Subject: A wheeled suction cleaner for home pools

We sell pool equipment online and need a cleaner on wheels that drives itself around the floor, powered only by the suction of the pool's filter pump. It sits in the middle of our price range: cost matters, but one return eats the margin on several sales. We expect to sell 40,000 a year.

Our customers' pumps draw 6 to 8 m³/h, typically 7, with up to 0.3 bar of suction at the cleaner. It must take the female cuff of a 38 mm sectional pool hose, 38.1 mm at its mouth. Dirt goes on to the pump's basket, so leaves and pebbles up to 12 mm across must pass through.

At 7 m³/h the drive must be able to give 10 N at the wheels, for hose drag and for the moment it meets a wall. We want at least 2 m a minute across the floor. Most complaints in this trade are about cleaners that sit in a corner or repeat one track, so it must change direction by itself at least twice a minute, and not always in the same way.

Without its hose it must fit a carton of 300 x 220 x 220 mm inside. Dry, with its leader hose, it should weigh less than 2.2 kg. The packed cleaner must survive a 1 m drop on any side.

It lives in chlorinated or salted water and dries in full sun. Our guarantee covers two years, about 1,000 running hours. Owners must be able to open it and clear a jam without tools. They will also turn the wheels by hand, both ways, and lift the cleaner by its hose; neither may break anything. It mustn't scratch a vinyl liner.

**Design reasoning**

**1. Two large wheels, because it must turn out of corners**

Even along the carton's 300 mm, four wheels could be at most 150 mm across, and would scrub sideways in every turn. Two wheels turn the cleaner on the spot and can nearly fill the carton. The tyres are 185 mm across and 32 mm wide, their middles 231 mm apart. Each has one hollow hump, 6 mm high, that rocks the cleaner free once a turn.

The price is that two wheels don't prop the body, which can rock about the axle. To pull 1 to 2 N of hose, the drive turns it back with 0.09 to 0.19 N m (force x 92.5 mm), and the hose's pull on top adds to that. A foam block in the tail gives about 0.05 N m against that (0.8 N, less its own weight, x 60 mm). Alone it would hold a push of only 0.5 N (0.05 / 0.0925), and beyond that the body would rear up.

Two smooth HDPE skids therefore reach down behind the rear rollers, to 0.8 mm off the floor and 61 to 67 mm behind the axle. At the full 10 N the drive presses them down with 15 N (10 x 0.0925 / 0.061), and the hose's pull, about 90 mm above the axle, with about as much again. What the skids carry is taken off the wheels, and these need some 20 N for their grip, if rubber on wet vinyl holds half its load. Suction must therefore press the cleaner down with about 50 N. The loose rollers carry their own share of the suction on the floor, so the body has only the 185 x 30 mm between the two ribs against which they are drawn. That takes at least 0.09 bar (50 N / 5,550 mm²), and may take much more, since the rollers meet these ribs above their own middles and push the body up.

**2. A turbine, geared down 31 to 1**

Ten newtons at the tyres is 0.93 N m (10 x 0.0925). The inlet is 26 x 16 mm. With a fifth of 7 m³/h lost past the axles, its jet leaves at about 4.1 m/s and passes 23.5 mm from the turbine's axis. That gives 0.15 N m (1.56 kg/s x 4.1 x 0.0235), of which I expect 0.11 N m on a stalled rotor and 0.07 N m at 370 rpm. A rotor directly on the axle would therefore fall short about eight times.

- Gears of 10:22, 19:22 and 22:22 teeth, then a 9-tooth pinion in a 110-tooth ring, give 31:1.
- The pull needs 0.03 N m at the rotor without losses, and about 0.045 N m with them.
- The wheels turn at 12 rpm, or 7 m/min without slip.
- The duct leans forward 14 degrees, so the jet meets the front of the rotor. The channel there is 16.5 mm deep, against 15.5 mm for the duct square to its flow.

**3. Reverse one wheel to steer**

Stopping one wheel would turn the cleaner at 29 degrees a second while it still pushes into the wall. Reversing that wheel gives 67 degrees a second, on the spot.

The left wheel carries two gear rings: 110 inner teeth and, inside them, 82 outer teeth. The left pinion runs between them. A 5.5 mm shift of its shaft's outer bearing, 6.4 mm at the pinion, takes it from one ring to the other, and in between it is free.

A cam makes the shift. Six like gear pairs of 27:10 slow it by 387:1, to one turn in 62 seconds. It has three low arcs of unequal length. Without slip they give turns of about 210, 240 and 280 degrees, with runs of 1.5 to 2 m between them.

Two springs hold the follower to the cam with 13 to 27 N. The falls are spread over 18 degrees of cam, so that the roller can climb them when an owner turns a wheel backward. There is no slip clutch.

**4. Steel pins, plastic gears, water as lubricant**

The gears run flooded, so no shaft seals are needed. Those between the rotor, the drive shafts and the cam are acetal on 5 mm stainless pins. The turbine pin crosses the chassis; 10 N in the middle of its 136 mm span bends it less than 0.1 mm (10 x 136³ / (48 x 193,000 x 30.7)). The two drive shafts, which are acetal, run in HDPE, so that acetal doesn't rub on acetal there.

Each wheel turns on two 6901 bearings with acetal races and glass balls, 23.4 mm apart, on a fixed hub. An M5 screw clamps a steel sleeve inside the hub against a threaded insert. No plastic is in that clamp, so creep can't loosen it.

**5. Loose rollers as a fence that dirt can lift**

Fixed skirts all round would hold the suction but push pebbles ahead of them. Two rows of four loose tubes lie on the floor instead, between the side walls. A front roller can rise 26 mm over what it meets; a rear one only 10 mm, since the body leans back 12 degrees.

**6. A shell that opens by hand**

Two rear tabs and one front buckle hold the top cover, and the cover traps the upper half of the turbine chamber. Pull off the hose, open the buckle, lift both covers, and the rotor is in view.

The hose turns on a swivel. At 0.3 bar, suction draws it inward with 35 N (0.03 MPa x 1,158 mm²), so its flange runs and seals on an HDPE washer.

**Making**

At 40,000 a year, tools pay for every plastic piece.

- **Chassis, top cover, wheels, rollers, follower plate:** ASA, injection moulded, for the sun. Walls are mostly 2 to 2.5 mm and drafted. Side cores form the chassis's side pockets and cross bores, so these open toward the wheels.
- **Turbine cover:** ABS, moulded; the top cover shades it.
- **Gears, turbine halves, spacer, cam, follower and its roller, shafts, hubs, swivel and its collar, buckle, roller bars:** acetal, moulded, with thick sections cored out.
- **Journal block, drive bearing, washer, wear bar, skids:** HDPE, moulded.
- **Tyres:** EPDM, moulded 2 % under size and stretched over a bead.
- **Floats:** foamed in moulds.
- **Turbine and gear pins:** cut from 316 rod. **Springs:** coiled from 304 wire and passivated.
- **Bought:** bearings, screws, inserts, sleeves, clips, small pins, hoses.

**Assembly**

1. Melt in the inserts; fit wear bar and body float, screw on the skids, then fit rollers and their bars.
2. Press the turbine halves together and lay them in; add stepped gear and idler with their pins.
3. Lay in three reduction gears and push in their pin.
4. Slide in the sprung follower and screw on its plate, which stops it, so that the cam can go in with a low arc toward it.
5. Lay in the other reduction gears, cam and spacer; push the turbine pin through. Screws across the bores shut the pins in.
6. Fit the right drive and its bearing, then the left drive and its clip.
7. Seat the turbine cover with its swivel, then top cover and buckle.
8. Screw on the finished wheels; push on the hose and clip on its float.

**Check against the brief**

Three changes needed before release aren't in the model yet: its turbine pin is still in one piece, its hub caps don't stand proud of their steel screws, and no UV-stabilised grade is specified for its sunlit acetal pieces.

- **Carton:** met; 267 mm over the hub caps, 197 mm the other two ways with the humps at their worst, and 212 mm if the loose rollers hang out as well.
- **Mass under 2.2 kg:** met by estimate, 1.87 kg with leader, float and a short piece of hose.
- **Hose:** met; the spigot is 38.1 mm at the cuff's mouth.
- **10 N:** to be tested at the wheels; rotor and gears give it by calculation at 7 m³/h, and the skids prop the tail. At 6 m³/h the torque falls to about 0.05 N m, which leaves little. Grip is to be tested, since the cleaner weighs little in water and suction must press it down with about 50 N: at least 0.09 bar under the body, besides some 0.08 bar for the inlet's jet, out of 0.3 bar at most. So is the skids' drag, which comes off the pull left for the hose. The leakage beside the inlet has yet to be worked out: between the rollers the skirts stand some 18 mm off the floor, with the tyres 4 mm outside them. If 0.09 bar can't build up there, the skirts must come lower.
- **2 m a minute:** to be tested under load and slip.
- **Changes of direction:** met by calculation, three unequal turns in 62 seconds at 7 m³/h, and in about 73 seconds at 6 m³/h if the rotor slows with the flow. If the wheels jam, the cam stops too, since one rotor drives both. So it must still be shown that at a wall the tyres slip before the rotor stalls, even at the strongest suction.
- **12 mm dirt:** the inlet and the front rollers let it pass. Whether leaves clog the rotor, or a pebble can wedge behind it, where the vanes pass 7 mm from the wall, is to be tested.
- **Opening and clearing without tools:** opening is met. Clearing is missed where the rotor must come out, since that needs a hex key, for the wheel, and a screwdriver; for other jams it is to be tested. Before release the turbine pin must be divided, so that the rotor lifts out by hand with a short pin of its own, while the reduction gears and cam stay on theirs; room for a support between the two, and how the short pin is held against the tooth forces, have to be worked out.
- **Wheels turned by hand, lifting by the hose:** to be tested; without a clutch, the gears take whatever the hand gives. Their teeth have to be calculated for a hard twist against a jammed rotor, and a slip clutch added if they fall short.
- **1 m drop:** to be tested. The hub caps stand 2 mm outside the tyres and land first on a side. On its base the skids share the blow once the tyres have given 0.8 mm.
- **1,000 hours, chlorine and salt:** to be tested. Strong chlorine slowly attacks acetal, and the 304 springs are the steel most likely to pit.
- **Full sun:** not shown yet. ASA suits the shell, but the buckle, hub caps and swivel are acetal, which sunlight embrittles; a UV-stabilised grade must be specified for them.
- **Vinyl liner:** to be tested. Rubber and plastic touch the floor, but the skids press on it with up to 30 N, and the rear corners of the skirts clear it by less than 5 mm. On the pool's walls the steel heads of the hub screws can touch it, since they lie flush with the caps; the caps must rise above them.
- **Cost:** not costed.

design.py (build123d, millimetres) builds the pieces and their assembly, and ends with product, the parts list, where each made piece names the folder of its shop programs. Its other words: bodies: what moves as one, the first standing still; joins: how the copies of a body hold; joints: a tree, each at 0 in the pose drawn; holds_by: the pair that keeps a setting, or hand, or load; lifted: off the floor for this move; couples: gears, screws, belts and cables; followers: pushed along until they touch; rolls: how it runs on the floor; springs: their two ends; order: each copy with the way it comes from, and how far; show: about six seconds of the product at work; slack: loose by nature, but captive; along: threaded on before the wire is fixed; wobbles: wheels off centre; limbs: a latch, tab or flap that bends as part of its piece; yearly: how many are made in a year; spec: the ratings, loads, sizes and flows of such a product; turn: leaves its place by turning; drives: what moves each axis. Part 1 of 3:

FILE: design.py
"""Two-wheeled suction pool cleaner. The pump's flow turns a turbine, gears drive both wheels, and a slow cam reverses the left one."""
import functools
import math

from build123d import *


# The body's frame lies on the wheel axle: x to the cleaner's left, y to the rear, the seam level.
WALL = 2.5
RIB = 2.0
DRAFT = 0.6
PITCH_UP = 12  # the swivel leans forward by this angle, and the body rocks back under the hose by as much
PLAY = 0.3  # end float of moulded pieces
END_PLAY = 0.15  # between neighbours on one gear pin
RUN = 0.2  # running clearance, on the diameter
LEAD = 0.6  # lead-in of bores and seats
CUT = Mode.SUBTRACT

# Tyre and wheel
TYRE_R, TYRE_W, TYRE_X, TYRE_EDGE = 92.5, 32, 99.5, 3
LIP_R, LIP_T = 79, 2
BEAD_H, BEAD_W, TYRE_STRETCH = 0.6, 1, 0.021  # the rim's bead, and how much the tyre is moulded under size
TREAD_PITCHES, GROOVE_W, GROOVE_DEPTH = 24, 6, 2
HUMP_H, HUMP_TOP, HUMP_FOOT, HUMP_W, HUMP_EYE, HUMP_ANGLE = 6, 13, 32, 27, (9, 4.5), -7.5
RIM_R, RIM_RIBS = 82, 12
DISH = [(74.5, 28.3, 1.5), (56, 15.5, 45), (0, 11.5)]
SPOKES, SPOKE_R, SPOKE_TIP, SPOKE_VALLEY, SPOKE_BLEND, SPOKE_SLOPE, SPOKE_ANGLE = 6, 78, 3.8, 17, 13, 16, 87
SPOKE_EDGE, SPOKE_ROOT = 1.1, 2.5  # radii along a spoke's top, and where it blends into the dish
SPOKE_SPREAD = 0.11  # how fast a spoke widens toward the hub
SPOKE_TOP = (26.5, 31)  # height at the boss and at the rim
BOSS_R, CAP_R, CAP_UNDER, CAP_EDGE, CAP_CROWN = 23.5, 17.2, 29.9, 31, 34
BEARING_BORE, BEARING_OD, BEARING_W, BEARING_RING = 12, 24, 6, 15.8  # 6901
BEARING_Z = (-2.9, 20.5)
SEAT_PLAY, CRUSH, CRUSH_RIBS = 0.1, 0.07, 12  # a side; the crests of V ribs crush, take up the scatter of the moulded seats, and leave the bearings their play
AXLE_BOSS_D, AXLE_BOSS_H, HUB_SCREW_Z, HUB_SCREW_L = 15, 1, 29, 45  # M5
SLEEVE_D, SLEEVE_BORE, SLEEVE_L, SLEEVE_FLANGE = 8, 5.3, 35, (9.2, 1)  # the screw clamps this steel sleeve on the insert, and no plastic
SLEEVE_GRIP, SLEEVE_LAND = 0.08, 3  # its press in the hub
INSERT_D, INSERT_L, INSERT_FLANGE = 6.4, 9.5, (7.9, 1.1)  # M5 heat-set insert, at the size of its hole; its knurls, 7.1 across, melt into the wall

# Chassis
HALF_W, SEAM, NOSE, TAIL, BELLY, NOSE_R = 95.5, -6, -84, 82, -32, 21
ARCH_R, PLENUM_Z, FENCE_Y, FENCE_Z = 23, -49, 13.5, -64
SKIRT = [(-76, -22), (-58, -64, 25), (-42, -82, 14), (-28, -81, 10), (-18, -76, 10), (12, -76), (12.5, -82), (42, -82, 14), (58, -64, 25), (75, -22)]
SKIRT_X, GUSSET = 92.7, 15
PEAK = [(-58, -8), (-52, 4, 4), (2, 9, 20), (48, -8)]
VENT_D, VENT_X, VENT_PITCH, VENT_COUNT, VENT_ROWS = 5.5, 33, 9.3, 6, (-76.5, -70, -63.5)
INLET_W, INLET_Y, INLET_R = 26, (-11, 5), 5
JET_TOP, JET_LEAN = -41, 14  # the duct keeps the mouth's section, and leans toward the front of the turbine
SLOT_X, SLOT_W, SLOT_Y, SLOT_TOP, SLOT_RIM = 72, 26, 71, -14, 1.5
SEAT_W, SEAT_Y, SEAT_Z = 88, (56, 72), -22
CHAMBER_X, CHAMBER_Y = 24, (-37.5, 46.2)  # the channel in front of the vanes is wider than the inlet
CHAMBER_RIB_X, CHAMBER_RIB_TOP, CHAMBER_RIB_Y, RIM_KEY = 30.3, -7, 32, (23, 30, 2.5)  # ribs against the suction, and the key that places the turbine cover
DECK_X, DECK_REAR, LEFT_DECK_X, TUBE_R, AXLE_TUBE_R = -56.5, 17, 79.5, 5.3, 6.5
GUIDE_X, GUIDE_Y, PIN_BOSS_X = 60.2, (-80, -27.5), 68.8  # the follower's housing
PLATE_T, PLATE_SCREWS, PLATE_EAR = 2.7, ((-23, -23.5), (-63, 3.2)), 3.2  # the plate that shuts this housing
POST_T, POST_RIB_TOP = 2.6, -5  # the posts that carry the inner ends of the idler's pin and the reduction pin
NEST_Y, NEST_GAP = 7.2, 0.7  # ribs on which reduction gears and cam lie until their pin lifts them
SCREW_X, SLOW_SCREW_X, SCREW_Z = 90.5, 65.5, 8.7  # these screws cross the bores behind the pins
SCREW_L, SCREW_BOSS_D, SCREW_PILOT_D, SCREW_HOLE_D = 9.5, 6.6, 2.3, 3.1  # tapping screws 2.9
LOCK_SCREW = (-SCREW_X, -61.5)  # the screw that pins the drive bearing
FLOOR_Z = PLENUM_Z + WALL

# Skids under the tail
SKID_X, SKID_W, SKID_GAP, SKID_TOE = 72, 32, 0.8, 4  # the gap is that over the floor
SKID_SEAT, SKID_SCREW = BELLY - 3, (10, 59.5)  # where the screws' heads bear, and their place on each skid
SKID_SCREWS = [(x + side * SKID_SCREW[0], SKID_SCREW[1]) for x in (SKID_X, -SKID_X) for side in (1, -1)]

# Rollers
ROLLER_D, ROLLER_BORE, ROLLER_L, ROLLER_PITCH, ROLLERS = 43, 37.8, 45.8, 46.2, 4
BAR_Y, BAR_Z, BAR_D = 38, -68, 11
BAR_HEAD_D, BAR_GRIP, BAR_TIP = 15, 0.08, 1.6
WEAR_WALL, WEAR_H, WEAR_X, WEAR_BARB, WEAR_BARB_H = 1.2, 7, 93, 0.75, 2.4

# Top cover and buckle
CROWN = [(NOSE - 0.3, -16), (NOSE + 0.4, 7, 16), (-38, 52.5, 62), (36, 52.5, 62), (TAIL - 0.4, 7, 16), (TAIL + 0.3, -16)]
BAND = [(NOSE - 0.5, -16), (NOSE + 0.2, 9.5, 18), (-39, 54.8, 62), (42, 54.8, 60), (TAIL - 0.6, 24, 16), (TAIL + 0.5, -16)]
BAND_X, BAND_W, BAND_DIP = (15, 64), 15, 1.6  # half width at the nose and over the axle; width of the raised V; the hollow inside it
FLARE_R, FLARE_W, FLARE_BLEND = 84, 19.5, 6.5
SWIVEL_Y, COLLAR_TOP, COLLAR_FLOOR, NECK_HOLE_R = -7, 59, 53, 24
COLLAR = {0: 30.5, 30: 29.5, 60: 29.8, 90: 32.5, 118: 37.5, 150: 32.5, 180: 29.5}  # radius of its ridge, by angle from the front
SCOOP_Y, SCOOP_R, SCOOP_Z = -68.5, 11, 24
TAB_W, TAB_T, HOOK, HOOK_H = 24, 2, 2, 8
BUCKLE_W, BUCKLE_HEAD_W, BUCKLE_T, BUCKLE_SINK, BUCKLE_GAP = 34, 51, 2.7, 2, 0.4
BUCKLE_FLARE_Z, BUCKLE_SHOULDER, BUCKLE_EAR, BUCKLE_NOTCH = 6, (-72, 23), (19, -64), -68.5
BUCKLE_RIBS_FROM, BUCKLE_RIB_PITCH, BUCKLE_RIB_R = -28, 3, 1.1
HINGE, HINGE_D, KNUCKLE_R, CHEEK_T, HINGE_ACCESS_D = (-53.5, -26.2), 3, 3.3, 3.6, 4
CATCH, CATCH_W, CATCH_H, CATCH_ROOT = (-72.5, 17.9), 14, 2, (-83.2, -8)
BUCKLE_OPEN, CATCH_LIFT = 90, 5.5
HINGE_PIN_L, CHEEK_BORE, KNUCKLE_BORE = 45, 3.25, 2.96  # the pin runs in the cheeks, and its knurled middle grips the buckle

# Gearing, module 1.25
MODULE, PRESSURE_ANGLE, SHIFT, BACKLASH, FACE = 1.25, 20, 0.3, 0.25, 8
TURBINE_TEETH, FIRST_TEETH, SECOND_TEETH, IDLER_TEETH, DRIVE_TEETH = 10, 22, 19, 22, 22
PINION_TEETH, FORWARD_TEETH, REVERSE_TEETH, PINION_SHIFT, SLOW_TEETH = 9, 110, 82, 0.5, 27
PIN_D, BORE_D, HUB_R, HUB_PROUD = 5, 5.2, 4.8, 0.45
TURBINE_R, TURBINE_HALF, DISC_T, VANES, VANE_R, VANE_T = 34, 22, 2.5, 6, 30, 2
VALLEY_AT, VALLEY_R, DRUM_R, AIR_HOLE_R = 24, 10, 16.5, 11  # the round valleys between the vanes, and the hollow drum
TURBINE_HUB_R, PEG_D, PEG_L, PEG_R, PEG_GRIP = 8.2, 2.3, 4, 18.6, 0.06
SLOW_X, SLOW_FACE, SLOW_STEP, SLOW_STAGES = 33.2, 3.6, 4.5, 6
SLOW_ROOT = 0.5  # radius at the roots of the reduction gears' narrow teeth, which lift the sprung follower
FIRST_FACE, STEP_GAP = 7, 1.2  # the stepped gear's small wheel stands this far beyond the turbine's pinion, twice what both can float
IDLER_FACE, PINION_X, JOURNAL_D, BUSH_D = 15.8, 100.2, 15, 19
COUPLING_X, COUPLING_AF, COUPLING_L, SOCKET_END, SHAFT_D = -37, 9, 8, -31, 10.6
CLIP_GROOVE, CLIP_OD, CLIP_T = 8, 16, 1  # DIN 6799
CAM_X, CAM_HIGH, CAM_LOW, CAM_SOCKET, CAM_LEAD = 70, 33, 27.7, 4.4, 22
CAM_FALL, CAM_RISE, CAM_DWELLS = 18, 15, {0: 5.5, 110: 8, 235: 11.5}  # turns of 210, 240 and 280 degrees if the tyres don't slip, with runs of 2 m between
CAM_ROLLER_D, ROLLER_PIN_L, FOLLOWER_H, FOLLOWER_Y, FOLLOWER_X = 10, 18, 16, (-71.2, -34), (63.1, 92.5)
BLOCK_X, BLOCK_D, SHAFT_WAY_D = 83.7, 14, 12.6  # the journal block, and the shaft's way through the follower
SPRING_D, SPRING_WIRE, SPRING_COILS, SPRING_FREE, SPRING_X, SPRING_Z = 7, 0.7, 6.5, 19, (71, 85), -13
BODY_FLOAT, FLOAT_RIB_X = (106, 27, 37), 30

# Swivel, hoses and hose float: heights above the axle
HOOD_TOP, HOOD_RIBS, HOOD_FINGER = 34, (-26, -2.4, 19.5, 33), 5  # the ribs reach down past the rim, and bear on the lower chamber
NECK_R, NECK_TOP, NECK_L, STEM_R, STEM_PLAY, WASHER_T = 22, 53, 14, 19.2, 0.5, 1  # the flange seals on the washer, so the stem runs with play
SPIGOT_D, SPIGOT_TAPER, SPIGOT_TOP = 38.1, 0.9, 90  # takes the female cuff of a 38 mm (1 1/2 in) sectional pool hose; the size is that at the cuff's mouth
FLANGE_H = 3.5
RING_R, RING_H, RING_SNAP, BEAD_L = 21.7, 3, 0.6, 1.5  # the collar under the neck
CUFF_Z, CUFF_R, CUFF_L, MALE_COLLAR, MALE_L, MALE_BARE = 70.5, 22.5, 26, 11, 32, 13
HOSE_BORE_R, CUFF_RINGS = 16.3, (2.5, 5, 7.5)
HOSE_LINE = [(0, 0, 0), (-0.5, 0, 26), (-4, 0, 120), (-2, 0, 206), (1.5, 3, 298), (2.5, 8, 348), (6, 19, 436), (12.5, 31, 520), (17, 39, 574)]
LEADER_L, LEADER_RIB = 296, (5.5, 18.8, 21, 3.6)
SECTION_L, SECTION_RIB = 255, (4.7, 19.4, 20.8, 4)  # the first part of a 1 m section
HOSE_FLOAT_AT, HOSE_FLOAT_L, HOSE_FLOAT_R, HOSE_FLOAT_END_R = 433, 78, 33, 28.5
HOSE_FLOAT_GAP, HOSE_FLOAT_TURN = 26, 122  # the open side of its C


def slope(length, angle=DRAFT):
    return abs(length) * math.tan(math.radians(angle))


def polar(radius, angle):
    return radius * math.cos(math.radians(angle)), radius * math.sin(math.radians(angle))


def centres(a, b):
    return MODULE * (a + b) / 2


# Axes (y, z). The drive shaft lies where it meshes with both the idler and the forward ring.
TURBINE = (9, 0)
FIRST = (TURBINE[0] - centres(TURBINE_TEETH, FIRST_TEETH), 0)
IDLER = (FIRST[0] - centres(SECOND_TEETH, IDLER_TEETH), 0)
SLOW = (TURBINE[0] - centres(TURBINE_TEETH, SLOW_TEETH), 0)
DRIVE_R = centres(FORWARD_TEETH, -PINION_TEETH)
DRIVE_Y = (DRIVE_R**2 - centres(IDLER_TEETH, DRIVE_TEETH) ** 2 + IDLER[0] ** 2) / (2 * IDLER[0])
DRIVE = (DRIVE_Y, -math.sqrt(DRIVE_R**2 - DRIVE_Y**2))
CAM_REACH = CAM_ROLLER_D / 2 - slope(FACE)  # the drafts of cam and roller lie against each other
CAM_ROLLER = (TURBINE[0] - math.sqrt((CAM_HIGH + CAM_REACH) ** 2 - DRIVE[1] ** 2), DRIVE[1])
STROKE = TURBINE[0] - math.sqrt((CAM_LOW + CAM_REACH) ** 2 - DRIVE[1] ** 2) - CAM_ROLLER[0]
# Springs and tooth force close the running fits of shaft, journal block and cam roller, all one way. The follower is longer by that play, and they
# sit closed, so the left pinion meshes at full depth: contact ratio 1.33, and 1.18 with the play of the cam and its pin taken up as well.
BLOCK = (DRIVE[0] - RUN / 2, DRIVE[1])
FOLLOWER = (BLOCK[0] - RUN / 2, DRIVE[1])
ROLLER_PIN = (CAM_ROLLER[0] + RUN / 2, DRIVE[1])
FLOAT_Y, FLOAT_Z = CHAMBER_Y[1] + RIB - 0.2, SEAT_Z + WALL
# Along the pins. The turbine floats 0.6 to the left and 0.3 to the right; its discs stand 1.6 and more off the chamber.
TURBINE_END, SLOW_L = SLOW_X + SLOW_STEP - END_PLAY, 2 * SLOW_STEP - END_PLAY
GEAR_X = DECK_X + PLAY  # where the gears of the right side begin
SPACER_X, STEP_X = DECK_X + END_PLAY, -TURBINE_END - STEP_GAP
PIN_STOP_X = CHAMBER_X + RIB  # the three short pins stop on the chamber's walls
FIRST_END, IDLER_END = -PIN_STOP_X - PLAY, GEAR_X + IDLER_FACE + 2 * HUB_PROUD
CAM_HUB_X = SLOW_X + (SLOW_STAGES - 1) * SLOW_STEP + SLOW_L - CAM_SOCKET
LAND_Z = (sum(BEARING_Z) + BEARING_W) / 2  # the hub's grip on its sleeve, midway between the bearings
INSERT_X = TYRE_X + HUB_SCREW_Z - SLEEVE_FLANGE[1] - SLEEVE_L
SPRING_FITTED = FOLLOWER_Y[0] - GUIDE_Y[0] - slope(HALF_W - SPRING_X[0])
PIN_LENGTHS = {"turbine": 177.5, "gear": 62.5, "reduction": 37.5}
PIN_EDGE = 0.7
SWIVEL_PLANE = Plane.XY.rotated((PITCH_UP, 0, 0)).shift_origin((0, *polar(SWIVEL_Y, PITCH_UP)))  # square to the swivel, in the body's frame


# ---------------------------------------------------------------- sketches and drafted features
def outline(corners, inset=0.0):
    """A polygon through corners (u, v) or (u, v, radius), its sides moved in by inset."""
    points = [Vector(*c[:2]) for c in corners]
    sense = math.copysign(1, sum(a.cross(b).Z for a, b in zip(points, points[1:] + points[:1])))
    bends = []
    for k, point in enumerate(points):
        come, go = (point - points[k - 1]).normalized(), (points[(k + 1) % len(points)] - point).normalized()
        turn = math.atan2(come.cross(go).Z, come.dot(go))
        left = Vector(-(come + go).Y, (come + go).X).normalized()
        point = point + left * (sense * inset / math.cos(turn / 2))
        radius = max(corners[k][2] - inset * sense * math.copysign(1, turn), 0.2) if len(corners[k]) > 2 else 0
        reach = radius * abs(math.tan(turn / 2))
        bends.append((point - come * reach, point + left * math.copysign(radius / math.cos(turn / 2) - radius, turn), point + go * reach))
    edges = []
    for bend, following in zip(bends, bends[1:] + bends[:1]):
        if (bend[0] - bend[2]).length > 1e-6:
            edges.append(Edge.make_three_point_arc(*bend))
        edges.append(Edge.make_line(bend[2], following[0]))
    face = Face(Wire(edges))
    return face if sense > 0 else -face


def oblong(u0, u1, v0, v1, *radius):
    return [(u0, v0, *radius), (u1, v0, *radius), (u1, v1, *radius), (u0, v1, *radius)]


def both_sides(half):
    """The corners of a symmetric outline, from those on one side."""
    return half + [(-u, *rest) for u, *rest in half[::-1] if u]


def drawn(plane, face, start, end, draft=0.0):
    """A face drawn out from start to end along the plane's normal; it narrows by draft on the way."""
    solid = Solid.extrude(plane.offset(start) * face, plane.z_dir * (end - start))
    if not draft:
        return solid
    sides = [side for side in solid.faces() if abs(side.normal_at().dot(plane.z_dir)) < 0.5]
    return solid.draft(sides, plane.offset(start), draft * math.copysign(1, end - start))


def prism(plane, corners, start, end, draft=0.0, inset=0.0):
    return drawn(plane, outline(corners, inset), start, end, draft)


def rib(x0, x1, y0, y1, top, foot=PLENUM_Z, draft=DRAFT):
    """An upright wall, sized at its top."""
    return prism(Plane.XY, oblong(x0, x1, y0, y1), top, foot, -draft)


def rod(plane, at, d, start, end, draft=0.0):
    """A round pin or hole along the plane's normal; it narrows by draft on the way."""
    base = Plane(plane.from_local_coords((*at, start)), plane.x_dir, plane.z_dir * math.copysign(1, end - start))
    if not draft:
        return Solid.make_cylinder(d / 2, abs(end - start), base)
    return Solid.make_cone(d / 2, d / 2 - math.copysign(slope(end - start, abs(draft)), draft), abs(end - start), base)


def lead_in(plane, at, d, mouth, way, size=LEAD):
    """The cone at the mouth of a bore that runs on in the direction way."""
    return rod(plane, at, d + 2 * size, mouth, mouth + way * (size + 0.2), 45)


def turned(corners):
    """A section (r, z) turned about z."""
    return Solid.revolve(Plane.XZ * outline(corners), 360, Axis.Z)


def groove(inner, outer, mouth, floor):
    """The ring that cores a thick wheel out from one side."""
    lean = slope(floor - mouth, 1)
    return turned([(inner, mouth), (outer, mouth), (outer - lean, floor, 0.6), (inner + lean, floor, 0.6)])


def teeth(count, shift=0.0, grow=0.0, addendum=0.9, dedendum=1.2, straight=False, fillet_r=0.0):
    """An involute gear's outline with a tooth on +x; grow thickens it all round, and fillet_r rounds its roots."""
    pitch, pressure = MODULE * count / 2, math.radians(PRESSURE_ANGLE)
    base, root, tip = pitch * math.cos(pressure), pitch + MODULE * (shift - dedendum) + grow, pitch + MODULE * (shift + addendum) + grow
    thickness = MODULE * (math.pi / 2 + 2 * shift * math.tan(pressure)) - BACKLASH / 2 + 2 * grow / math.cos(pressure)

    def half_angle(r):
        roll = math.acos(min(base / r, 1))
        return math.degrees(thickness / (2 * pitch) + math.tan(pressure) - pressure - math.tan(roll) + roll)

    edges, step = [], 360 / count
    for k in range(count):
        rise, fall = ([polar(r, k * step + side * half_angle(r)) for r in (root, (root + tip) / 2, tip)[::-side]] for side in (-1, 1))
        onward = polar(root, (k + 1) * step - half_angle(root))
        if straight:
            edges += [Edge.make_line(a, b) for a, b in ((rise[0], rise[2]), (rise[2], fall[0]), (fall[0], fall[2]), (fall[2], onward))]
        else:
            edges += [Edge.make_three_point_arc(*arc) for arc in (rise, (rise[2], polar(tip, k * step), fall[0]), fall, (fall[2], polar(root, (k + 0.5) * step), onward))]
    face = Face(Wire(edges))
    return face.fillet_2d(fillet_r - grow, [corner for corner in face.vertices() if Vector(corner).length < pitch]) if fillet_r else face


def pinion_teeth():
    return teeth(PINION_TEETH, PINION_SHIFT, addendum=0.85, dedendum=1.3)


def hexagon(flats):
    return [polar(flats / math.sqrt(3), 60 * k) for k in range(6)]


def pin_bore(waist, *mouths):
    """A running bore on a 5 mm pin, drafted from its waist to each mouth."""
    return [rod(Plane.XY, (0, 0), BORE_D, waist, mouth, -DRAFT) for mouth in mouths]


# ---------------------------------------------------------------- chassis
def nose_corner(y):
    return y - math.copysign(0.8, y), BELLY, NOSE_R


ARCHES = both_sides([(FENCE_Y + 1.8, BELLY, ARCH_R), (FENCE_Y + 1, FENCE_Z), (FENCE_Y - 1, FENCE_Z), (FENCE_Y - 1.4, PLENUM_Z, 1)])
UNDERSIDE = [(TAIL, SEAM), nose_corner(TAIL), *ARCHES, nose_corner(NOSE), (NOSE, SEAM)]
BILGE = both_sides([(22, BELLY + WALL, ARCH_R + WALL), (FENCE_Y, FLOOR_Z)])
TUB = [(TAIL - WALL + 0.8, 20), (TAIL - WALL - 0.7, BELLY + WALL, NOSE_R - WALL), *BILGE, (NOSE + WALL + 0.7, BELLY + WALL, NOSE_R - WALL), (NOSE + WALL - 0.8, 20)]
POCKET_FLOOR = BELLY + WALL + PLAY
POCKET_NOSE = (NOSE + WALL + 1, POCKET_FLOOR, NOSE_R - WALL - PLAY)
DRIVE_POCKET = [(NOSE + WALL + 0.5, -9), POCKET_NOSE, (-50, POCKET_FLOOR, 1), (-50, 2.5, 12), (-74, 2.5, 9), (-74, -9, 1.5)]
GUIDE_Z = (DRIVE[1] - FOLLOWER_H / 2 - PLAY, DRIVE[1] + FOLLOWER_H / 2 + PLAY)
GUIDE_NOSE = (-71.6, -76.6)  # where the housing's roof comes down to the springs
SPRING_ROOF = [(y, SPRING_Z + SPRING_D / 2 + 0.7) for y in (GUIDE_NOSE[1], GUIDE_Y[0])]
STRAP = [(-46, BELLY), nose_corner(NOSE), (NOSE + 0.2, *BAND[1][1:]), BAND[2][:2], (-30, 0)]  # the line of the nose under the buckle


def tub(inset=0.0):
    """The room inside the chassis."""
    lean = slope(20 - FLOOR_Z)
    sides = both_sides([(SKIRT_X, FLOOR_Z - 4), (SKIRT_X + lean * 1.1, 24)])
    return prism(Plane.YZ, TUB, -HALF_W, HALF_W, inset=inset) & prism(Plane.XZ, sides, -100, 100, inset=inset)


def vents():
    rows = [(side * (VENT_X + (k + row % 2 / 2) * VENT_PITCH), y) for side in (1, -1) for row, y in enumerate(VENT_ROWS) for k in range(VENT_COUNT)]
    return (Part() + [rod(Plane.XY, at, VENT_D, BELLY - 1, BELLY + 14, 1) for at in rows]) - tub(0.8)


def inlet(wall=0.0):
    """A short duct of one section, whose jet meets the vanes in front of the turbine's axis."""
    below = 0 if wall else 1
    mouth = Pos(0, slope(below, JET_LEAN), PLENUM_Z - below) * outline(oblong(-INLET_W / 2, INLET_W / 2, *INLET_Y, INLET_R), -wall)
    height = JET_TOP - PLENUM_Z + 2 * below
    return Solid.extrude(mouth, (0, -slope(height, JET_LEAN), height))


def tab_slots():
    return [prism(Plane.XY, oblong(side * SLOT_X - SLOT_W / 2, side * SLOT_X + SLOT_W / 2, SLOT_Y, TAIL + 4, 2), BELLY - 1, SLOT_TOP, 1) for side in (1, -1)]


def slot_rims():
    """The low bead round each slot; it runs out into the tail."""
    bead = [(TAIL - 0.9, SLOT_TOP + 4), (TAIL - 1.2, BELLY - 1, NOSE_R - 1.5), (SLOT_Y - 20, BELLY - 1), (SLOT_Y - 20, SLOT_TOP + 4)]
    half = SLOT_W / 2 + SLOT_RIM
    return [prism(Plane.YZ, bead, x - SLOT_W, x + SLOT_W) & prism(Plane.XY, oblong(x - half, x + half, SLOT_Y - SLOT_RIM, TAIL + 6, 3), BELLY - 2, SEAM, -1) for x in (SLOT_X, -SLOT_X)]


def rim_key(gap=0.0):
    front, rear, high = RIM_KEY
    return outline([(front - 0.5, -1), (rear + 0.5, -1), (rear - high / 2, high), (front + high / 2, high)], -gap)


def buckle_bed():
    """The sunken strip of the nose, and the window in which the buckle's knuckle turns."""
    half = BUCKLE_W / 2 + BUCKLE_GAP
    strip = rib(-half, half, NOSE - 2, HINGE[0] + 7, SEAM + 1, BELLY - 1) - prism(Plane.YZ, STRAP, -half - 1, half + 1, inset=BUCKLE_SINK)
    return strip + rib(-half, half, HINGE[0] - 7, HINGE[0] + 7, SEAM + 1, BELLY - 1) - rib(-half - 1, half + 1, HINGE[0] - 8, HINGE[0] + 8, 0, HINGE[1] + 5)


def float_seat(wall=0.0):
    return prism(Plane.XY, oblong(-SEAT_W / 2, SEAT_W / 2, *SEAT_Y, 3), BELLY - 1, SEAT_Z + wall, 2, -wall)


def side_core(side):
    """The pockets and holes that open toward one wheel."""
    mouth, yz = side * (HALF_W + AXLE_BOSS_H), Plane.YZ
    floor = (DECK_X - WALL) if side < 0 else (LEFT_DECK_X + WALL)
    pins = [TURBINE, FIRST, IDLER] if side < 0 else [TURBINE]
    rear = [(-FENCE_Y + 0.2, FLOOR_Z + PLAY), (FENCE_Y - 0.2, FLOOR_Z + PLAY), (DECK_REAR - WALL, FLOOR_Z + 3), (DECK_REAR - WALL, -WALL)]
    if side < 0:
        front = [(-47.5, -WALL), (-47.5, POCKET_FLOOR), (-21.8, POCKET_FLOOR, ARCH_R + WALL + PLAY)]
    else:
        front, rear = [(-5, -WALL), (-5, FLOOR_Z + PLAY)], rear[1:]
    deck = prism(yz, front + rear, mouth, floor, DRAFT) - [rod(yz, at, 2 * (TUBE_R if at in pins else AXLE_TUBE_R), mouth, floor - side, -DRAFT) for at in [*pins, (0, 0)]]
    through = floor - side * (WALL + 2)
    cores = [deck, rod(yz, TURBINE, PIN_D + 0.1 + 2 * LEAD, mouth, side * HALF_W)]
    for at in pins:
        cores += [rod(yz, at, PIN_D + 0.1, mouth, through), lead_in(yz, at, PIN_D + 0.1, side * HALF_W, -side)]
    # socket of the wheel's sleeve, and the insert's hole
    cores += [rod(yz, (0, 0), SLEEVE_D + 0.1, mouth, side * (INSERT_X - INSERT_FLANGE[1])), lead_in(yz, (0, 0), SLEEVE_D + 0.1, mouth, -side, PLAY)]
    cores += [rod(yz, (0, 0), INSERT_D, mouth, side * (INSERT_X - INSERT_L - 1)), rod(yz, (0, 0), 5.6, mouth, through)]
    cores += [rod(yz, (y, BAR_Z), BAR_D + PLAY, mouth, side * (SKIRT_X - 1)) for y in (BAR_Y, -BAR_Y)]
    cores.append(prism(yz, oblong(-FENCE_Y - 2.8, -FENCE_Y + 2.8, FENCE_Z + WEAR_H - WEAR_BARB_H - PLAY, FENCE_Z + WEAR_H + PLAY), mouth, side * (WEAR_X - 0.2), DRAFT))
    cheek = side * (BUCKLE_W / 2 + BUCKLE_GAP + CHEEK_T)
    cores += [rod(yz, HINGE, HINGE_ACCESS_D, mouth, cheek), rod(yz, HINGE, HINGE_ACCESS_D, cheek, cheek - side, 30), rod(yz, HINGE, CHEEK_BORE, mouth, side * (BUCKLE_W / 2 - 1))]
    if side < 0:
        return cores + [prism(yz, DRIVE_POCKET, mouth, floor, DRAFT), rod(yz, DRIVE, BUSH_D - 0.04, mouth, through)]
    floor, (low, high), (front, rear) = GUIDE_X + WALL, GUIDE_Z, GUIDE_Y
    lean = slope(mouth - floor)
    guide = [(front, low - lean), (SLOW[0] + 5.7, low - lean), (SLOW[0] + 5.7, lean), (rear, lean), (rear, high + lean), (GUIDE_NOSE[0], high + lean), *SPRING_ROOF]
    lower = [(NOSE + WALL + 4.3, low - WALL), (NOSE + WALL + 11.5, POCKET_FLOOR, 12), (-30.5, POCKET_FLOOR + 0.4), (-30.5, low - WALL)]
    guide = prism(yz, guide, mouth, floor, DRAFT) - rod(yz, SLOW, 2 * TUBE_R - 1, PIN_BOSS_X, floor - 1, -1)
    pedestal = [(SLOW[0] - 3, low - WALL), (SLOW[0] - 3, FLOOR_Z + 7.5), (SLOW[0] + 3, FLOOR_Z + 0.5), (SLOW[0] + 3, low - WALL)]
    cores += [guide, prism(yz, lower, mouth, floor, DRAFT), prism(yz, pedestal, mouth, floor, DRAFT), prism(yz, shaft_slot(GUIDE_X), floor + 1, GUIDE_X - 2)]
    # seats of the follower plate's ears
    for y, z in PLATE_SCREWS:
        ear = oblong(y - PLATE_EAR, y + PLATE_EAR, min(z - PLATE_EAR, DRIVE[1]), max(z + PLATE_EAR, DRIVE[1]), 2.5)
        cores += [prism(yz, ear, HALF_W - PLATE_T, mouth, -1, -0.15), rod(yz, (y, z), SCREW_PILOT_D, mouth, HALF_W - SCREW_L - 0.7)]
    return cores + [rod(yz, SLOW, PIN_D + 0.1 + 2 * LEAD, mouth, PIN_BOSS_X), lead_in(yz, SLOW, PIN_D + 0.1, PIN_BOSS_X, -1), rod(yz, SLOW, PIN_D + 0.1, mouth, SLOW_X - 2 * POST_T)]


def shaft_slot(x):
    """The left drive's way through a wall at x, as it swings about its coupling."""
    r, swing = SHAFT_D / 2 + 0.7, STROKE * (x - COUPLING_X) / (BLOCK_X - COUPLING_X)
    return oblong(DRIVE[0] - r, DRIVE[0] + r + swing + PLAY, DRIVE[1] - r, DRIVE[1] + r, r - 0.5)


# Each screw is seated on its boss, and its shank shuts the bore behind a pin: the last pins the drive bearing.
PIN_SCREWS = [*[(-SCREW_X, at[0]) for at in (TURBINE, FIRST, IDLER)], (SLOW_SCREW_X, SLOW[0]), (SCREW_X, TURBINE[0]), LOCK_SCREW]


def nest_z(radius):
    return -math.sqrt((radius + NEST_GAP) ** 2 - (NEST_Y - 0.7) ** 2)


def cross_rib(y, *top):
    """A rib along x, whose upper edge runs through top (x, z)."""
    side = [(top[0][0], PLENUM_Z), *top, (top[-1][0] + math.copysign(0.5, top[-1][0]), PLENUM_Z)]
    return prism(Plane.XZ, side, -y - 3, -y + 3) & rib(-HALF_W, HALF_W, y - 0.6, y + 0.6, max(z for _, z in top) + 1)


def post(x0, x1, at, r):
    """An upright plate whose top is round about the bore at."""
    y, z = at
    side = [(y - r - slope(z - PLENUM_Z), PLENUM_Z), (y + r + slope(z - PLENUM_Z), PLENUM_Z), (y + r - 0.05, z + r, r - 0.2), (y - r + 0.05, z + r, r - 0.2)]
    return prism(Plane.YZ, side, x0 - 1, x1 + 1) & rib(x0, x1, y - 2 * r, y + 2 * r, z + r + 0.1)


def chassis_fittings():
    """The walls, decks and bosses that stand in the tub"""
    yz, (front, rear), wall = Plane.YZ, CHAMBER_Y, HALF_W - 1
    deck_rear = [(DECK_REAR, 0, 2), (DECK_REAR + 0.6, PLENUM_Z)]
    with BuildPart() as fittings:
        # lower turbine chamber, with the inlet's duct and the keys on its rim
        add(rib(-CHAMBER_X - RIB, CHAMBER_X + RIB, front - RIB, rear + RIB, 0))
        add(rib(-wall, wall, rear + 0.1, rear + RIB - 0.1, SEAM))
        add(prism(Plane.XY, oblong(-CHAMBER_X, CHAMBER_X, front, rear), 0, PLENUM_Z, DRAFT), mode=CUT)
        add([inlet(RIB), rib(-INLET_W / 2 - RIB - 0.1, INLET_W / 2 + RIB + 0.1, -FENCE_Y - 6, INLET_Y[0] + INLET_R + 1, JET_TOP)])
        for side in (1, -1):
            add(drawn(yz, rim_key(), side * (CHAMBER_X + 0.1), side * (CHAMBER_X + RIB - 0.1)))
        # ribs outside it; on the left they run on as the nests of the reduction gears and the cam
        gears, cam, inner = nest_z(MODULE * (SLOW_TEETH / 2 - SHIFT + 0.9)), nest_z(CAM_HIGH), CHAMBER_X + 1
        buttress = [(inner, CHAMBER_RIB_TOP), (CHAMBER_RIB_X, CHAMBER_RIB_TOP), (CHAMBER_RIB_X + 0.2, gears)]
        gusset = [*buttress, (CHAMBER_RIB_X + 14, PLENUM_Z + 1)]
        for y in (TURBINE[0] - NEST_Y, TURBINE[0] + NEST_Y):
            add(cross_rib(y, *buttress, (GUIDE_X, gears), (GUIDE_X + 2, cam), (LEFT_DECK_X + 0.5, cam)))
            add(cross_rib(y, *[(-x, z) for x, z in gusset]))
        for side in (1, -1):
            add(cross_rib(CHAMBER_RIB_Y, *[(side * x, z) for x, z in gusset]))
            add(cross_rib(SLOW[0] + side * NEST_Y, (SLOW_X - 1, gears), (GUIDE_X + (0.5 if side < 0 else -SLOW_STEP), gears)))
        # float pocket
        for x in (-BODY_FLOAT[0] / 2 - RIB + 0.4, BODY_FLOAT[0] / 2 - 0.4):
            add(rib(x, x + RIB, rear + 1, TAIL, SEAM - 0.3))
        for x in (-36, 0, 36):
            add(rib(x - 0.8, x + 0.8, FLOAT_Y + BODY_FLOAT[1] - 0.2, TAIL, SEAM - 0.3))
        add(float_seat(WALL))
        # right deck with three pin tubes, long enough to carry the stepped gear overhung, and the hood of the right drive
        hood = [(NOSE, SEAM - 0.3), (-76.8, SEAM - 0.3), (-76.5, 5, 11), (-47.6, 5, 14.5), (-47, PLENUM_Z), (NOSE, PLENUM_Z)]
        right = [prism(yz, hood, -wall, DECK_X + 1), prism(yz, [(-55, PLENUM_Z), (-55, 0), *deck_rear], -wall, DECK_X + 1)]
        right += [rod(yz, at, 2 * TUBE_R, -wall, DECK_X + 1) for at in (TURBINE, FIRST, IDLER)] + [rod(yz, (0, 0), 2 * AXLE_TUBE_R, -wall, DECK_X + 1)]
        add((Part() + right) & rib(-HALF_W, DECK_X - 0.1, NOSE, TAIL, 7))
        # left deck
        left = [prism(yz, [(-8, PLENUM_Z), (-7.4, 0, 1), *deck_rear], LEFT_DECK_X - 1, wall), *[rod(yz, at, 2 * r, LEFT_DECK_X - 1, wall) for at, r in ((TURBINE, TUBE_R), ((0, 0), AXLE_TUBE_R))]]
        add((Part() + left) & rib(LEFT_DECK_X + 0.1, HALF_W, NOSE, TAIL, 7))
        # follower housing, and the wall and boss of the reduction pin
        roof = GUIDE_Z[1] + WALL + 0.2
        housing = [(NOSE, SEAM - 0.3), (-78.4, SEAM - 0.3), (-72.6, roof, 2), (GUIDE_Y[1] - 0.6, roof), (GUIDE_Y[1], PLENUM_Z), (NOSE, PLENUM_Z)]
        add(prism(yz, housing, GUIDE_X - 1, wall) & rib(GUIDE_X, HALF_W, NOSE, TAIL, roof + 1))
        add(rib(GUIDE_X + 0.05, GUIDE_X + WALL + 0.1, GUIDE_Y[1] - 2, SLOW[0], 0))
        add(rib(GUIDE_X + 0.05, PIN_BOSS_X + 0.1, SLOW[0] - TUBE_R + 0.2, SLOW[0] + TUBE_R - 0.2, 0))
        add(rod(yz, SLOW, 2 * TUBE_R - 1, PIN_BOSS_X, GUIDE_X + 0.05, -1))
        for at in PLATE_SCREWS:
            add(post(HALF_W - SCREW_L - RIB, wall - 0.6, at, PLATE_EAR - 0.4))
        # a saddle into which the teeth press the idler's pin, and a post for the reduction pin; ribs tie both to the chamber
        right, left = IDLER_END + RUN, SLOW_X - RUN - POST_T
        add(rib(right, right + POST_T, IDLER[0] - HUB_R, IDLER[0] + HUB_R, 0) - rod(yz, IDLER, PIN_D + 0.1, right - 1, right + POST_T + 1))
        add([post(left, left + POST_T, SLOW, HUB_R), rib(left + 0.1, left + POST_T - 0.1, SLOW[0] - NEST_Y - 0.8, SLOW[0] + NEST_Y + 0.8, gears)])
        for y, x in ((IDLER[0], right), (SLOW[0], left)):
            add(rib(*sorted((x + 1, math.copysign(inner, x))), y - 0.8, y + 0.8, POST_RIB_TOP))
        # saddle of the spacer
        middle = (SPACER_X - TURBINE_END) / 2
        saddle = rib(middle - 0.8, middle + 0.8, TURBINE[0] - 4, TURBINE[0] + 4, -2.5) + rib(DECK_X - 1, middle, TURBINE[0] - 0.7, TURBINE[0] + 0.7, -HUB_R - 2)
        add(saddle - rod(yz, TURBINE, 2 * (HUB_R + PLAY), middle - 2, middle + 2))
        add(rod(yz, TURBINE, 2 * TURBINE_HUB_R + 0.8, -CHAMBER_X - 3, CHAMBER_X + 3), mode=CUT)
        # bosses of the screws that shut the pins in
        for at in PIN_SCREWS:
            add(rod(Plane.XY, at, SCREW_BOSS_D, SCREW_Z, 3 if at == LOCK_SCREW else 0, -DRAFT))
        # lining behind the buckle, and the cheeks of its hinge
        half = BUCKLE_W / 2 + BUCKLE_GAP + CHEEK_T
        add(rib(-half + 1, half - 1, NOSE, HINGE[0], SEAM - 0.3) - prism(yz, STRAP, -half, half, inset=BUCKLE_SINK + WALL - 0.2))
        cheek = [(HINGE[0] - KNUCKLE_R - 0.2, BELLY), (HINGE[0] - KNUCKLE_R, HINGE[1] + KNUCKLE_R, KNUCKLE_R), (front - 1, HINGE[1] + KNUCKLE_R), (front - 1, BELLY)]
        add(prism(yz, cheek, -half - 1, half + 1) & (rib(-half, half, NOSE, 0, 0) - rib(-half + CHEEK_T, half - CHEEK_T, NOSE, 0, SEAM + 1, draft=-DRAFT)))
        add(tub(-WALL / 2), mode=Mode.INTERSECT)
    return fittings.part


def make_chassis():
    with BuildPart() as chassis:
        with BuildSketch(Plane.YZ):
            add(outline(UNDERSIDE))
        extrude(amount=HALF_W, both=True)
        for side in (1, -1):
            # skirt that carries the roller bars, gusset of the rear fence, and the peak round the axle
            inner = [(side * SKIRT_X, BELLY + 10), (side * (SKIRT_X + slope(64)), BELLY - 54), (side * (HALF_W + 1), BELLY - 54), (side * (HALF_W + 1), BELLY + 10)]
            add(prism(Plane.YZ, SKIRT, side * (SKIRT_X - 1), side * HALF_W) & prism(Plane.XZ, inner, -100, 100))
            gusset = [(side * (SKIRT_X - GUSSET), FENCE_Z), (side * (SKIRT_X + 1), FENCE_Z - GUSSET - 1), (side * (SKIRT_X + 1), FENCE_Z)]
            add(prism(Plane.XZ, gusset, -FENCE_Y - 2, -FENCE_Y + 2) & prism(Plane.XY, oblong(-HALF_W, HALF_W, FENCE_Y - 1, FENCE_Y + 1), FENCE_Z, BAR_Z - GUSSET, DRAFT))
            add(prism(Plane.YZ, PEAK, side * (SKIRT_X - 1), side * HALF_W))
            add(rod(Plane.YZ, (0, 0), AXLE_BOSS_D, side * (HALF_W - 1), side * (HALF_W + AXLE_BOSS_H)))
        add(slot_rims())
        add(tub(), mode=CUT)
        add(chassis_fittings())
        add([rod(Plane.XY, at, SCREW_BOSS_D, SKID_SEAT + SCREW_L + 0.7 + RIB, BELLY + 1, -DRAFT) for at in SKID_SCREWS])
        add([inlet(), buckle_bed(), float_seat(), *tab_slots()], mode=CUT)
        add(vents(), mode=CUT)
        for side in (1, -1):
            add(side_core(side), mode=CUT)
        add([rod(Plane.XY, at, SCREW_PILOT_D, SCREW_Z, 1) for at in PIN_SCREWS], mode=CUT)
        add([rod(Plane.XY, at, SCREW_PILOT_D, BELLY - 1, SKID_SEAT + SCREW_L + 0.7) for at in SKID_SCREWS], mode=CUT)
    return chassis.part


def lock_hole():
    """Through the drive bearing's upper rim, for the tip of its screw."""
    return rod(Plane.ZX, (LOCK_SCREW[0] + HALF_W, LOCK_SCREW[1] - DRIVE[0]), SCREW_HOLE_D, SCREW_Z - SCREW_L - 0.1 - DRIVE[1], 2 * JOURNAL_D)


def make_drive_bearing():
    """Closes the right drive's pocket. Its bush reaches through the inner wall, so that the whole journal, and the gear's face, run on it"""
    corners = [(y - DRIVE[0], z - DRIVE[1], *r) for y, z, *r in DRIVE_POCKET]
    length, bore = HALF_W + GEAR_X - RUN, JOURNAL_D / 2 + slope(PINION_X - HALF_W) + RUN / 2
    with BuildPart() as plate:
        add(prism(Plane.XY, corners, 0, FACE, DRAFT, slope(AXLE_BOSS_H) - 0.04))
        add(prism(Plane.XY, corners, FACE, RIB, 1, 1.7) & prism(Plane.XY, [(-24, -1), (16, -6.5), (16, -24), (-24, -24)], FACE, RIB, 1), mode=CUT)
        with BuildSketch(Plane.XZ):
            add(outline([(0, 0), (BUSH_D / 2 + slope(length), 0), (BUSH_D / 2, length - LEAD), (BUSH_D / 2 - PLAY, length), (0, length)]))
        revolve(axis=Axis.Z)
        add([rod(Plane.XY, (0, 0), 2 * bore, 0, length, -DRAFT), lead_in(Plane.XY, (0, 0), 2 * (bore + slope(length)), length, -1, PLAY)], mode=CUT)
        add(lock_hole(), mode=CUT)
    return plate.part


def make_follower_plate():
    """Shuts the follower's housing and guides the follower's outer face. Its lug holds the sprung follower just past its place on the cam's low arcs"""
    (low, high), ((ay, az), (by, bz)), ear, inner = GUIDE_Z, PLATE_SCREWS, PLATE_EAR, HALF_W - PLATE_T
    low, high, stop = low - PLAY, high + PLAY, FOLLOWER_Y[1] + STROKE + PLAY
    below = [(GUIDE_Y[0], low, 0.6), (ay - ear, low), (ay - ear, az - ear, 2.7), (ay + ear, az - ear, 2.7), (ay + ear, high, 1)]
    above = [(by + ear, high), (by + ear, bz + ear, 2.7), (by - ear, bz + ear, 2.7), (by - ear, high), (GUIDE_NOSE[0], high), SPRING_ROOF[0], (*SPRING_ROOF[1], 0.6)]
    with BuildPart() as plate:
        add(prism(Plane.YZ, below + above, HALF_W, inner, 1, 0.1))
        add(prism(Plane.YZ, oblong(stop - 0.1, stop + WALL, DRIVE[1] - 5, DRIVE[1] + 5, 0.5), inner, CHEEKS[1][1] + 1.5, DRAFT))
        add(prism(Plane.YZ, shaft_slot(HALF_W), HALF_W, inner, -1), mode=CUT)
        add([rod(Plane.YZ, at, SCREW_HOLE_D, HALF_W, inner, -1) for at in PLATE_SCREWS], mode=CUT)
    return plate.part


WEAR_CHANNEL = both_sides([(0.96, 0), (1.15, WEAR_H)])


def make_wear_bar():
    """A channel over the front fence; its barbs snap into a window in each skirt."""
    half = 1 + WEAR_WALL
    with BuildPart() as bar:
        with BuildSketch(Plane.YZ):
            add(outline([(-half + 0.1, -WALL, 1.5), (half - 0.1, -WALL, 1.5), (half + 0.2, WEAR_H), (-half - 0.2, WEAR_H)]))
            add(outline(WEAR_CHANNEL), mode=CUT)
        extrude(amount=WEAR_X + WEAR_BARB, both=True)
        ends = both_sides([(WEAR_X - 0.1, -WALL - 1), (WEAR_X, WEAR_H - WEAR_BARB_H), (WEAR_X + WEAR_BARB, WEAR_H - WEAR_BARB_H), (WEAR_X + WEAR_BARB, WEAR_H - 1.8), (WEAR_X - 0.2, WEAR_H + 0.1)])
        add(prism(Plane.XZ, ends, -2 * half, 2 * half), mode=Mode.INTERSECT)
    return bar.part


def make_body_float():
    """Foam block in the rear pocket; it rights the cleaner"""
    length, depth, height = BODY_FLOAT
    with BuildPart() as block:
        add(prism(Plane.XY, oblong(-length / 2, length / 2, 0, height, 3), 0, depth, 1))
        fillet(block.faces().sort_by(Axis.Z)[-1].edges(), 2.5)
        for x0, x1 in ((-46, -28), (-20, 20), (28, 46)):
            add(prism(Plane.XY, oblong(x0, x1, 7, height - 7, 6), depth, depth - 8, 3), mode=CUT)
    return block.part


def make_skid():
    """Keeps the body from rearing up. It stands clear of the rear rollers, however far these are pushed back on their bar"""
    top, toe = SKID_SEAT + 7, SKID_GAP + SKID_TOE
    side = [(55.5, top), (55.5, SKID_SEAT), (64, SKID_SEAT, 1), (74, -56, 8), (*on_floor(74.4, SKID_GAP), 3.5), (*on_floor(86, SKID_GAP), 2)]
    side += [(*on_floor(86, toe), 1.6), (*on_floor(78.8, toe), 2), (78.5, -55, 8), (68.6, -34), (68.6, top)]
    front = both_sides([(SKID_W / 2, -30), (SKID_W / 2 - 0.6, SKID_GAP - TYRE_R - 0.05, 5)])
    with BuildPart() as skid:
        add(prism(Plane.YZ, side, -SKID_W, SKID_W) & prism(Plane.XZ.rotated((PITCH_UP, 0, 0)), front, -100, 100))
        add(prism(Plane.YZ, UNDERSIDE, -SKID_W - 1, SKID_W + 1), mode=CUT)
        add([rod(Plane.XY, (x, SKID_SCREW[1]), SCREW_HOLE_D, SKID_SEAT - 1, BELLY + 1) for x in (SKID_SCREW[0], -SKID_SCREW[0])], mode=CUT)
    return skid.part


# ---------------------------------------------------------------- rollers
def make_roller():
    """A plain tube, drafted both ways from its middle."""
    half, lean = ROLLER_L / 2, slope(ROLLER_L / 2)
    outer, inner = ROLLER_D / 2, ROLLER_BORE / 2
    with BuildPart() as roller:
        with BuildSketch(Plane.XZ):
            add(outline([(outer, 0), (outer - lean, half, 0.6), (inner + lean, half, 0.4), (inner, 0), (inner + lean, -half, 0.4), (outer - lean, -half, 0.6)]))
        revolve(axis=Axis.Z)
    return roller.part


def cross(d, x0, x1):
    """A cross-shaped length of shaft along x."""
    web, tip = WALL / 2, WALL / 2 - slope(d / 2, 1.5)
    arms = both_sides([(tip, d), (web, web), (d, web), (d, -web), (web, -web), (tip, -d)])
    return prism(Plane.YZ, arms, x0, x1) & rod(Plane.YZ, (0, 0), d, x0, x1)


def disc(d, x0, x1):
    """A collar on such a shaft, drafted both ways from the parting."""
    lean = slope(d, 1)
    return rod(Plane.YZ, (0, 0), d, x0, x1) & prism(Plane.XZ, [(x0, 0), (x0 + lean, d), (x1 - lean, d), (x1, 0), (x1 - lean, -d), (x0 + lean, -d)], -d, d)


BAR_CLIP_X = HALF_W + 0.1


def make_roller_bar():
    """A cross-ribbed bar, round where the skirts hold it: its head is pressed into one, and an E-clip keeps it in the other."""
    r, seat, groove_end = BAR_D / 2, BAR_D + PLAY + BAR_GRIP, BAR_CLIP_X + CLIP_T + 0.05
    with BuildPart() as bar:
        add(cross(BAR_D - 0.1, -HALF_W, HALF_W - 1))
        add(disc(BAR_HEAD_D, -HALF_W - RIB, -HALF_W))
        add([rod(Plane.YZ, (0, 0), seat, -HALF_W - 1, -SKIRT_X - LEAD), rod(Plane.YZ, (0, 0), seat, -SKIRT_X - LEAD, -SKIRT_X, 30)])
        for x in (-1.5, -0.5, 0.5, 1.5):
            add(disc(BAR_D, x * ROLLER_PITCH - WALL / 2, x * ROLLER_PITCH + WALL / 2))
        with BuildSketch(Plane.XY):
            journal = [(HALF_W - 1.6, 0), (HALF_W - 1.4, r), (BAR_CLIP_X, r), (BAR_CLIP_X, CLIP_GROOVE / 2), (groove_end, CLIP_GROOVE / 2), (groove_end, r)]
            add(outline(journal + [(groove_end + BAR_TIP - LEAD, r), (groove_end + BAR_TIP, r - LEAD), (groove_end + BAR_TIP + 0.1, 0)]))
        revolve(axis=Axis.X)
    return bar.part


# ---------------------------------------------------------------- top cover and buckle
def ramp(value, start, end):
    """Rises smoothly from 0 at start to 1 at end."""
    t = min(max((value - start) / (end - start), 0), 1)
    return t * t * (3 - 2 * t)


@functools.cache
def side_line(name, inset):
    return outline({"crown": CROWN, "band": BAND}[name], inset).outer_wire().edges()


def distance_to(name, inset, angle):
    """How far the cover's side line lies from the axle, at an angle from the nose."""
    ray = Edge.make_line((0, 0), polar(2 * FLARE_R, 180 - angle))
    return max(p.length for edge in side_line(name, inset) for p in edge.find_intersection_points(ray))

def cover_section(angle, inset):
    """The cover across the body, in a plane through the axle: hollow, raised band, crown, and a flare at each end."""
    crown, band = distance_to("crown", inset, angle), distance_to("band", inset, angle)
    rise = max(FLARE_R - 1.5 * ramp(angle, 120, 180) - distance_to("crown", 0, angle), 0) + 0.05
    rim, steep = distance_to("crown", 0, angle) + rise - inset * (1 + 0.1 * ramp(rise, 0, 9)), min(rise / 12, 1)
    edge = BAND_X[0] + (BAND_X[1] - BAND_X[0]) * math.sin(math.pi / 2 * min((angle + 3) / 88, 1)) - 1.5 * ramp(angle, 110, 180)
    crease, dip = edge - min(BAND_W, 0.6 * edge), BAND_DIP * ramp(angle, 12, 30) * (1 - ramp(angle, 110, 145))
    edge -= inset * min((band - crown) / 9, 0.9)
    soft = min(rise / 6, 1) * (1 - ramp(rise, 13, 31))  # where the flare runs out it leans more, so that it leaves the mould
    flank = HALF_W - 1.5 - (FLARE_W - 1.5) * math.sin(math.pi / 2 * min(rise / 27, 1)) ** 0.9 + 0.95 * inset * steep * (1 - 0.35 * soft)
    foot, knee, end = flank - min(FLARE_BLEND, 1.5 + 0.4 * rise), crown + 0.22 * (rim - crown), HALF_W + inset / 4
    high, step = rim - knee, 3.5 + 0.25 * (band - crown)
    lean = Vector(1.3 - 0.9 * steep + 0.01 * rise + 1.6 * soft, 0.12 * (rim - crown))
    curves = [
        [(crease - 1.5, band - dip), (crease, band - dip), (crease, band), (crease + 1.5, band)],
        [(crease + 1.5, band), (edge - step, band)],
        [(edge - step, band), (edge - step / 2, band), (edge - step / 2, crown), (edge, crown)],
        [(edge, crown), (foot, crown)],
        [(foot, crown), (foot + 0.55 * (flank - foot), crown), tuple(Vector(flank, knee) - lean * 0.9)[:2], (flank, knee)],
        [(flank, knee), tuple(Vector(flank, knee) + lean * (0.4 + 3.2 * steep))[:2], (end - 0.68 * (end - flank), rim - 0.03 * high), (end, rim)],
        [(end, rim), (end, 20 - 2 * inset)],
    ]
    left = [[(-u, v) for u, v in curve[::-1]] for curve in curves[::-1]]
    curves = [[left[-1][-1], curves[0][0]], *curves, [curves[-1][-1], left[0][0]], *left]
    way = Vector(0, *polar(1, 180 - angle))
    return Wire([Edge.make_line(*p) if len(p) == 2 else Edge.make_bezier(*p) for p in ([Vector(u, 0, 0) + way * v for u, v in curve] for curve in curves)])


def cover_skin(inset):
    """Lofted round the axle; the sections lie closer where the nose and the tail bend."""
    front = [-6 - inset / 2, -3.5, -1, 1.5, 4, 6.5, 9, 12, 15.5, *range(20, 90, 5)]
    return Solid.make_loft([cover_section(angle, inset) for angle in [*front, 90, *[180 - a for a in front[::-1]]]])


def collar(*rows):
    """The shield-shaped ridge round the swivel: rows of (height, distance outside its ridge line)."""
    angles = [*COLLAR, *[-a for a in list(COLLAR)[-2:0:-1]]]
    return Solid.make_loft([Wire([SWIVEL_PLANE * Edge.make_spline([(*polar(COLLAR[abs(a)] + out, a + 270), h) for a in angles[6:] + angles[:6]], periodic=True, parameters=list(range(len(angles) + 1)))]) for h, out in rows])


def buckle_shape(gap=0.0, notch=True):
    """The buckle's outline: its waist and flare from the front, its ears from above."""
    waist, head, (shoulder_y, shoulder_z), (ear_x, ear_y) = BUCKLE_W / 2, BUCKLE_HEAD_W / 2, BUCKLE_SHOULDER, BUCKLE_EAR
    drop = min(4 * gap, 2)
    front = both_sides([(waist, BELLY - 5), (waist, BUCKLE_FLARE_Z - drop, 22), (head, shoulder_z - drop), (head, 45)])
    ears = both_sides([(head + 2, NOSE - 8), (head + 2, shoulder_y - 2.4), (ear_x, ear_y, 1.5), (0, BUCKLE_NOTCH - 1.3, 30)] if notch else [(head + 2, NOSE - 8), (head + 2, shoulder_y - 2.4), (ear_x, ear_y, 1.5)])
    return prism(Plane.XZ, front, 40, -NOSE + 8, inset=-gap) & (prism(Plane.XY, ears, 0, 46, inset=-gap) + rib(-head - 2, head + 2, NOSE - 8, -40, 0, BELLY - 6, 0))


def catch_profile(gap=0.0):
    """The buckle's barb, in line with the way in which its head bends."""
    along = (Vector(CATCH) - Vector(CATCH_ROOT)).normalized()
    out, foot = Vector(-along.Y, along.X), Vector(CATCH) - along * gap
    tip = foot - out * (CATCH_H + gap)
    return [tuple(p)[:2] for p in (foot + out * 1.5, tip, tip + Vector(0.7 + gap, 0.7 + gap), foot + Vector(3.6 + 2 * gap, 4.6 + 2 * gap))]


def scoop(wall=0.0):
    return Pos(0, SCOOP_Y) * turned([(0, SCOOP_Z - wall), (SCOOP_R + wall, SCOOP_Z - wall, 7 + wall), (SCOOP_R + wall + 1, SCOOP_Z + 22), (0, SCOOP_Z + 22)])


def neck_hole():
    return rod(SWIVEL_PLANE, (0, 0), 2 * NECK_HOLE_R, COLLAR_FLOOR - WALL - 1, COLLAR_FLOOR + 0.5, -PITCH_UP - 2)


def cover_tabs():
    back = TAIL - WALL - 0.6
    tab = [(back - TAB_T, SLOT_TOP - HOOK_H, 1), (back + HOOK, SLOT_TOP - HOOK_H + 1.5, 1), (back + HOOK, SLOT_TOP - PLAY), (back, SLOT_TOP - PLAY), (back, SEAM), (TAIL - 1.5, SEAM), (TAIL - 2, 4), (back - TAB_T - 0.4, 10)]
    return [prism(Plane.YZ, tab, x - TAB_W, x + TAB_W) & prism(Plane.XY, oblong(x - TAB_W / 2, x + TAB_W / 2, 60, 90), SLOT_TOP - HOOK_H - 1, 12, -DRAFT) for x in (SLOT_X, -SLOT_X)]


def make_top_cover():
    top, floor = COLLAR_TOP, COLLAR_FLOOR
    with BuildPart() as room:
        add(cover_skin(WALL))
        add(collar((top - 17, 7), (top - 9, 3.2), (top - 3.2, 1)))
        add(collar((floor - WALL, -2), (top, 0.1)), mode=CUT)
        add(scoop(WALL), mode=CUT)
        add(prism(Plane.YZ, catch_profile(PLAY), -CATCH_W, CATCH_W, inset=-1.6) & rib(-CATCH_W / 2 - 2.6, CATCH_W / 2 + 2.6, NOSE, 0, 10, 30), mode=CUT)  # wall behind the catch
        for x in (-FLOAT_RIB_X, FLOAT_RIB_X):  # ribs that keep the float in its pocket
            add(rib(x - 0.55, x + 0.55, FLOAT_Y + 6, FLOAT_Y + 20, FLOAT_Z + BODY_FLOAT[2] - 0.3, top), mode=CUT)
        add(buckle_shape(RIB, False) - prism(Plane.YZ, STRAP, -40, 40, inset=BUCKLE_SINK + WALL - 0.2), mode=CUT)
    with BuildPart() as cover:
        add(cover_skin(0))
        add(collar((top - 15, 11.5), (top - 9, 6.4), (top - 4, 3.8), (top - 1.2, 2.5), (top, 1)))
        add(collar((floor, -4.4), (top - 2, -2.7), (top + 0.3, -1.2)), mode=CUT)
        add(buckle_shape(BUCKLE_GAP, False) - prism(Plane.YZ, STRAP, -40, 40, inset=BUCKLE_SINK), mode=CUT)
        add(scoop(), mode=CUT)
        add(prism(Plane.YZ, catch_profile(PLAY), -CATCH_W / 2 - 1, CATCH_W / 2 + 1), mode=CUT)
        add(room.part, mode=CUT)
        add(neck_hole(), mode=CUT)
        split(bisect_by=Plane.XY.offset(SEAM))
        add(cover_tabs())
    return cover.part


def buckle_slot():
    return prism(Plane.XY, oblong(-1.5, 1.5, HINGE[0] - 16, HINGE[0] - 7, 1.2), BELLY - 2, BELLY + 5, 1)
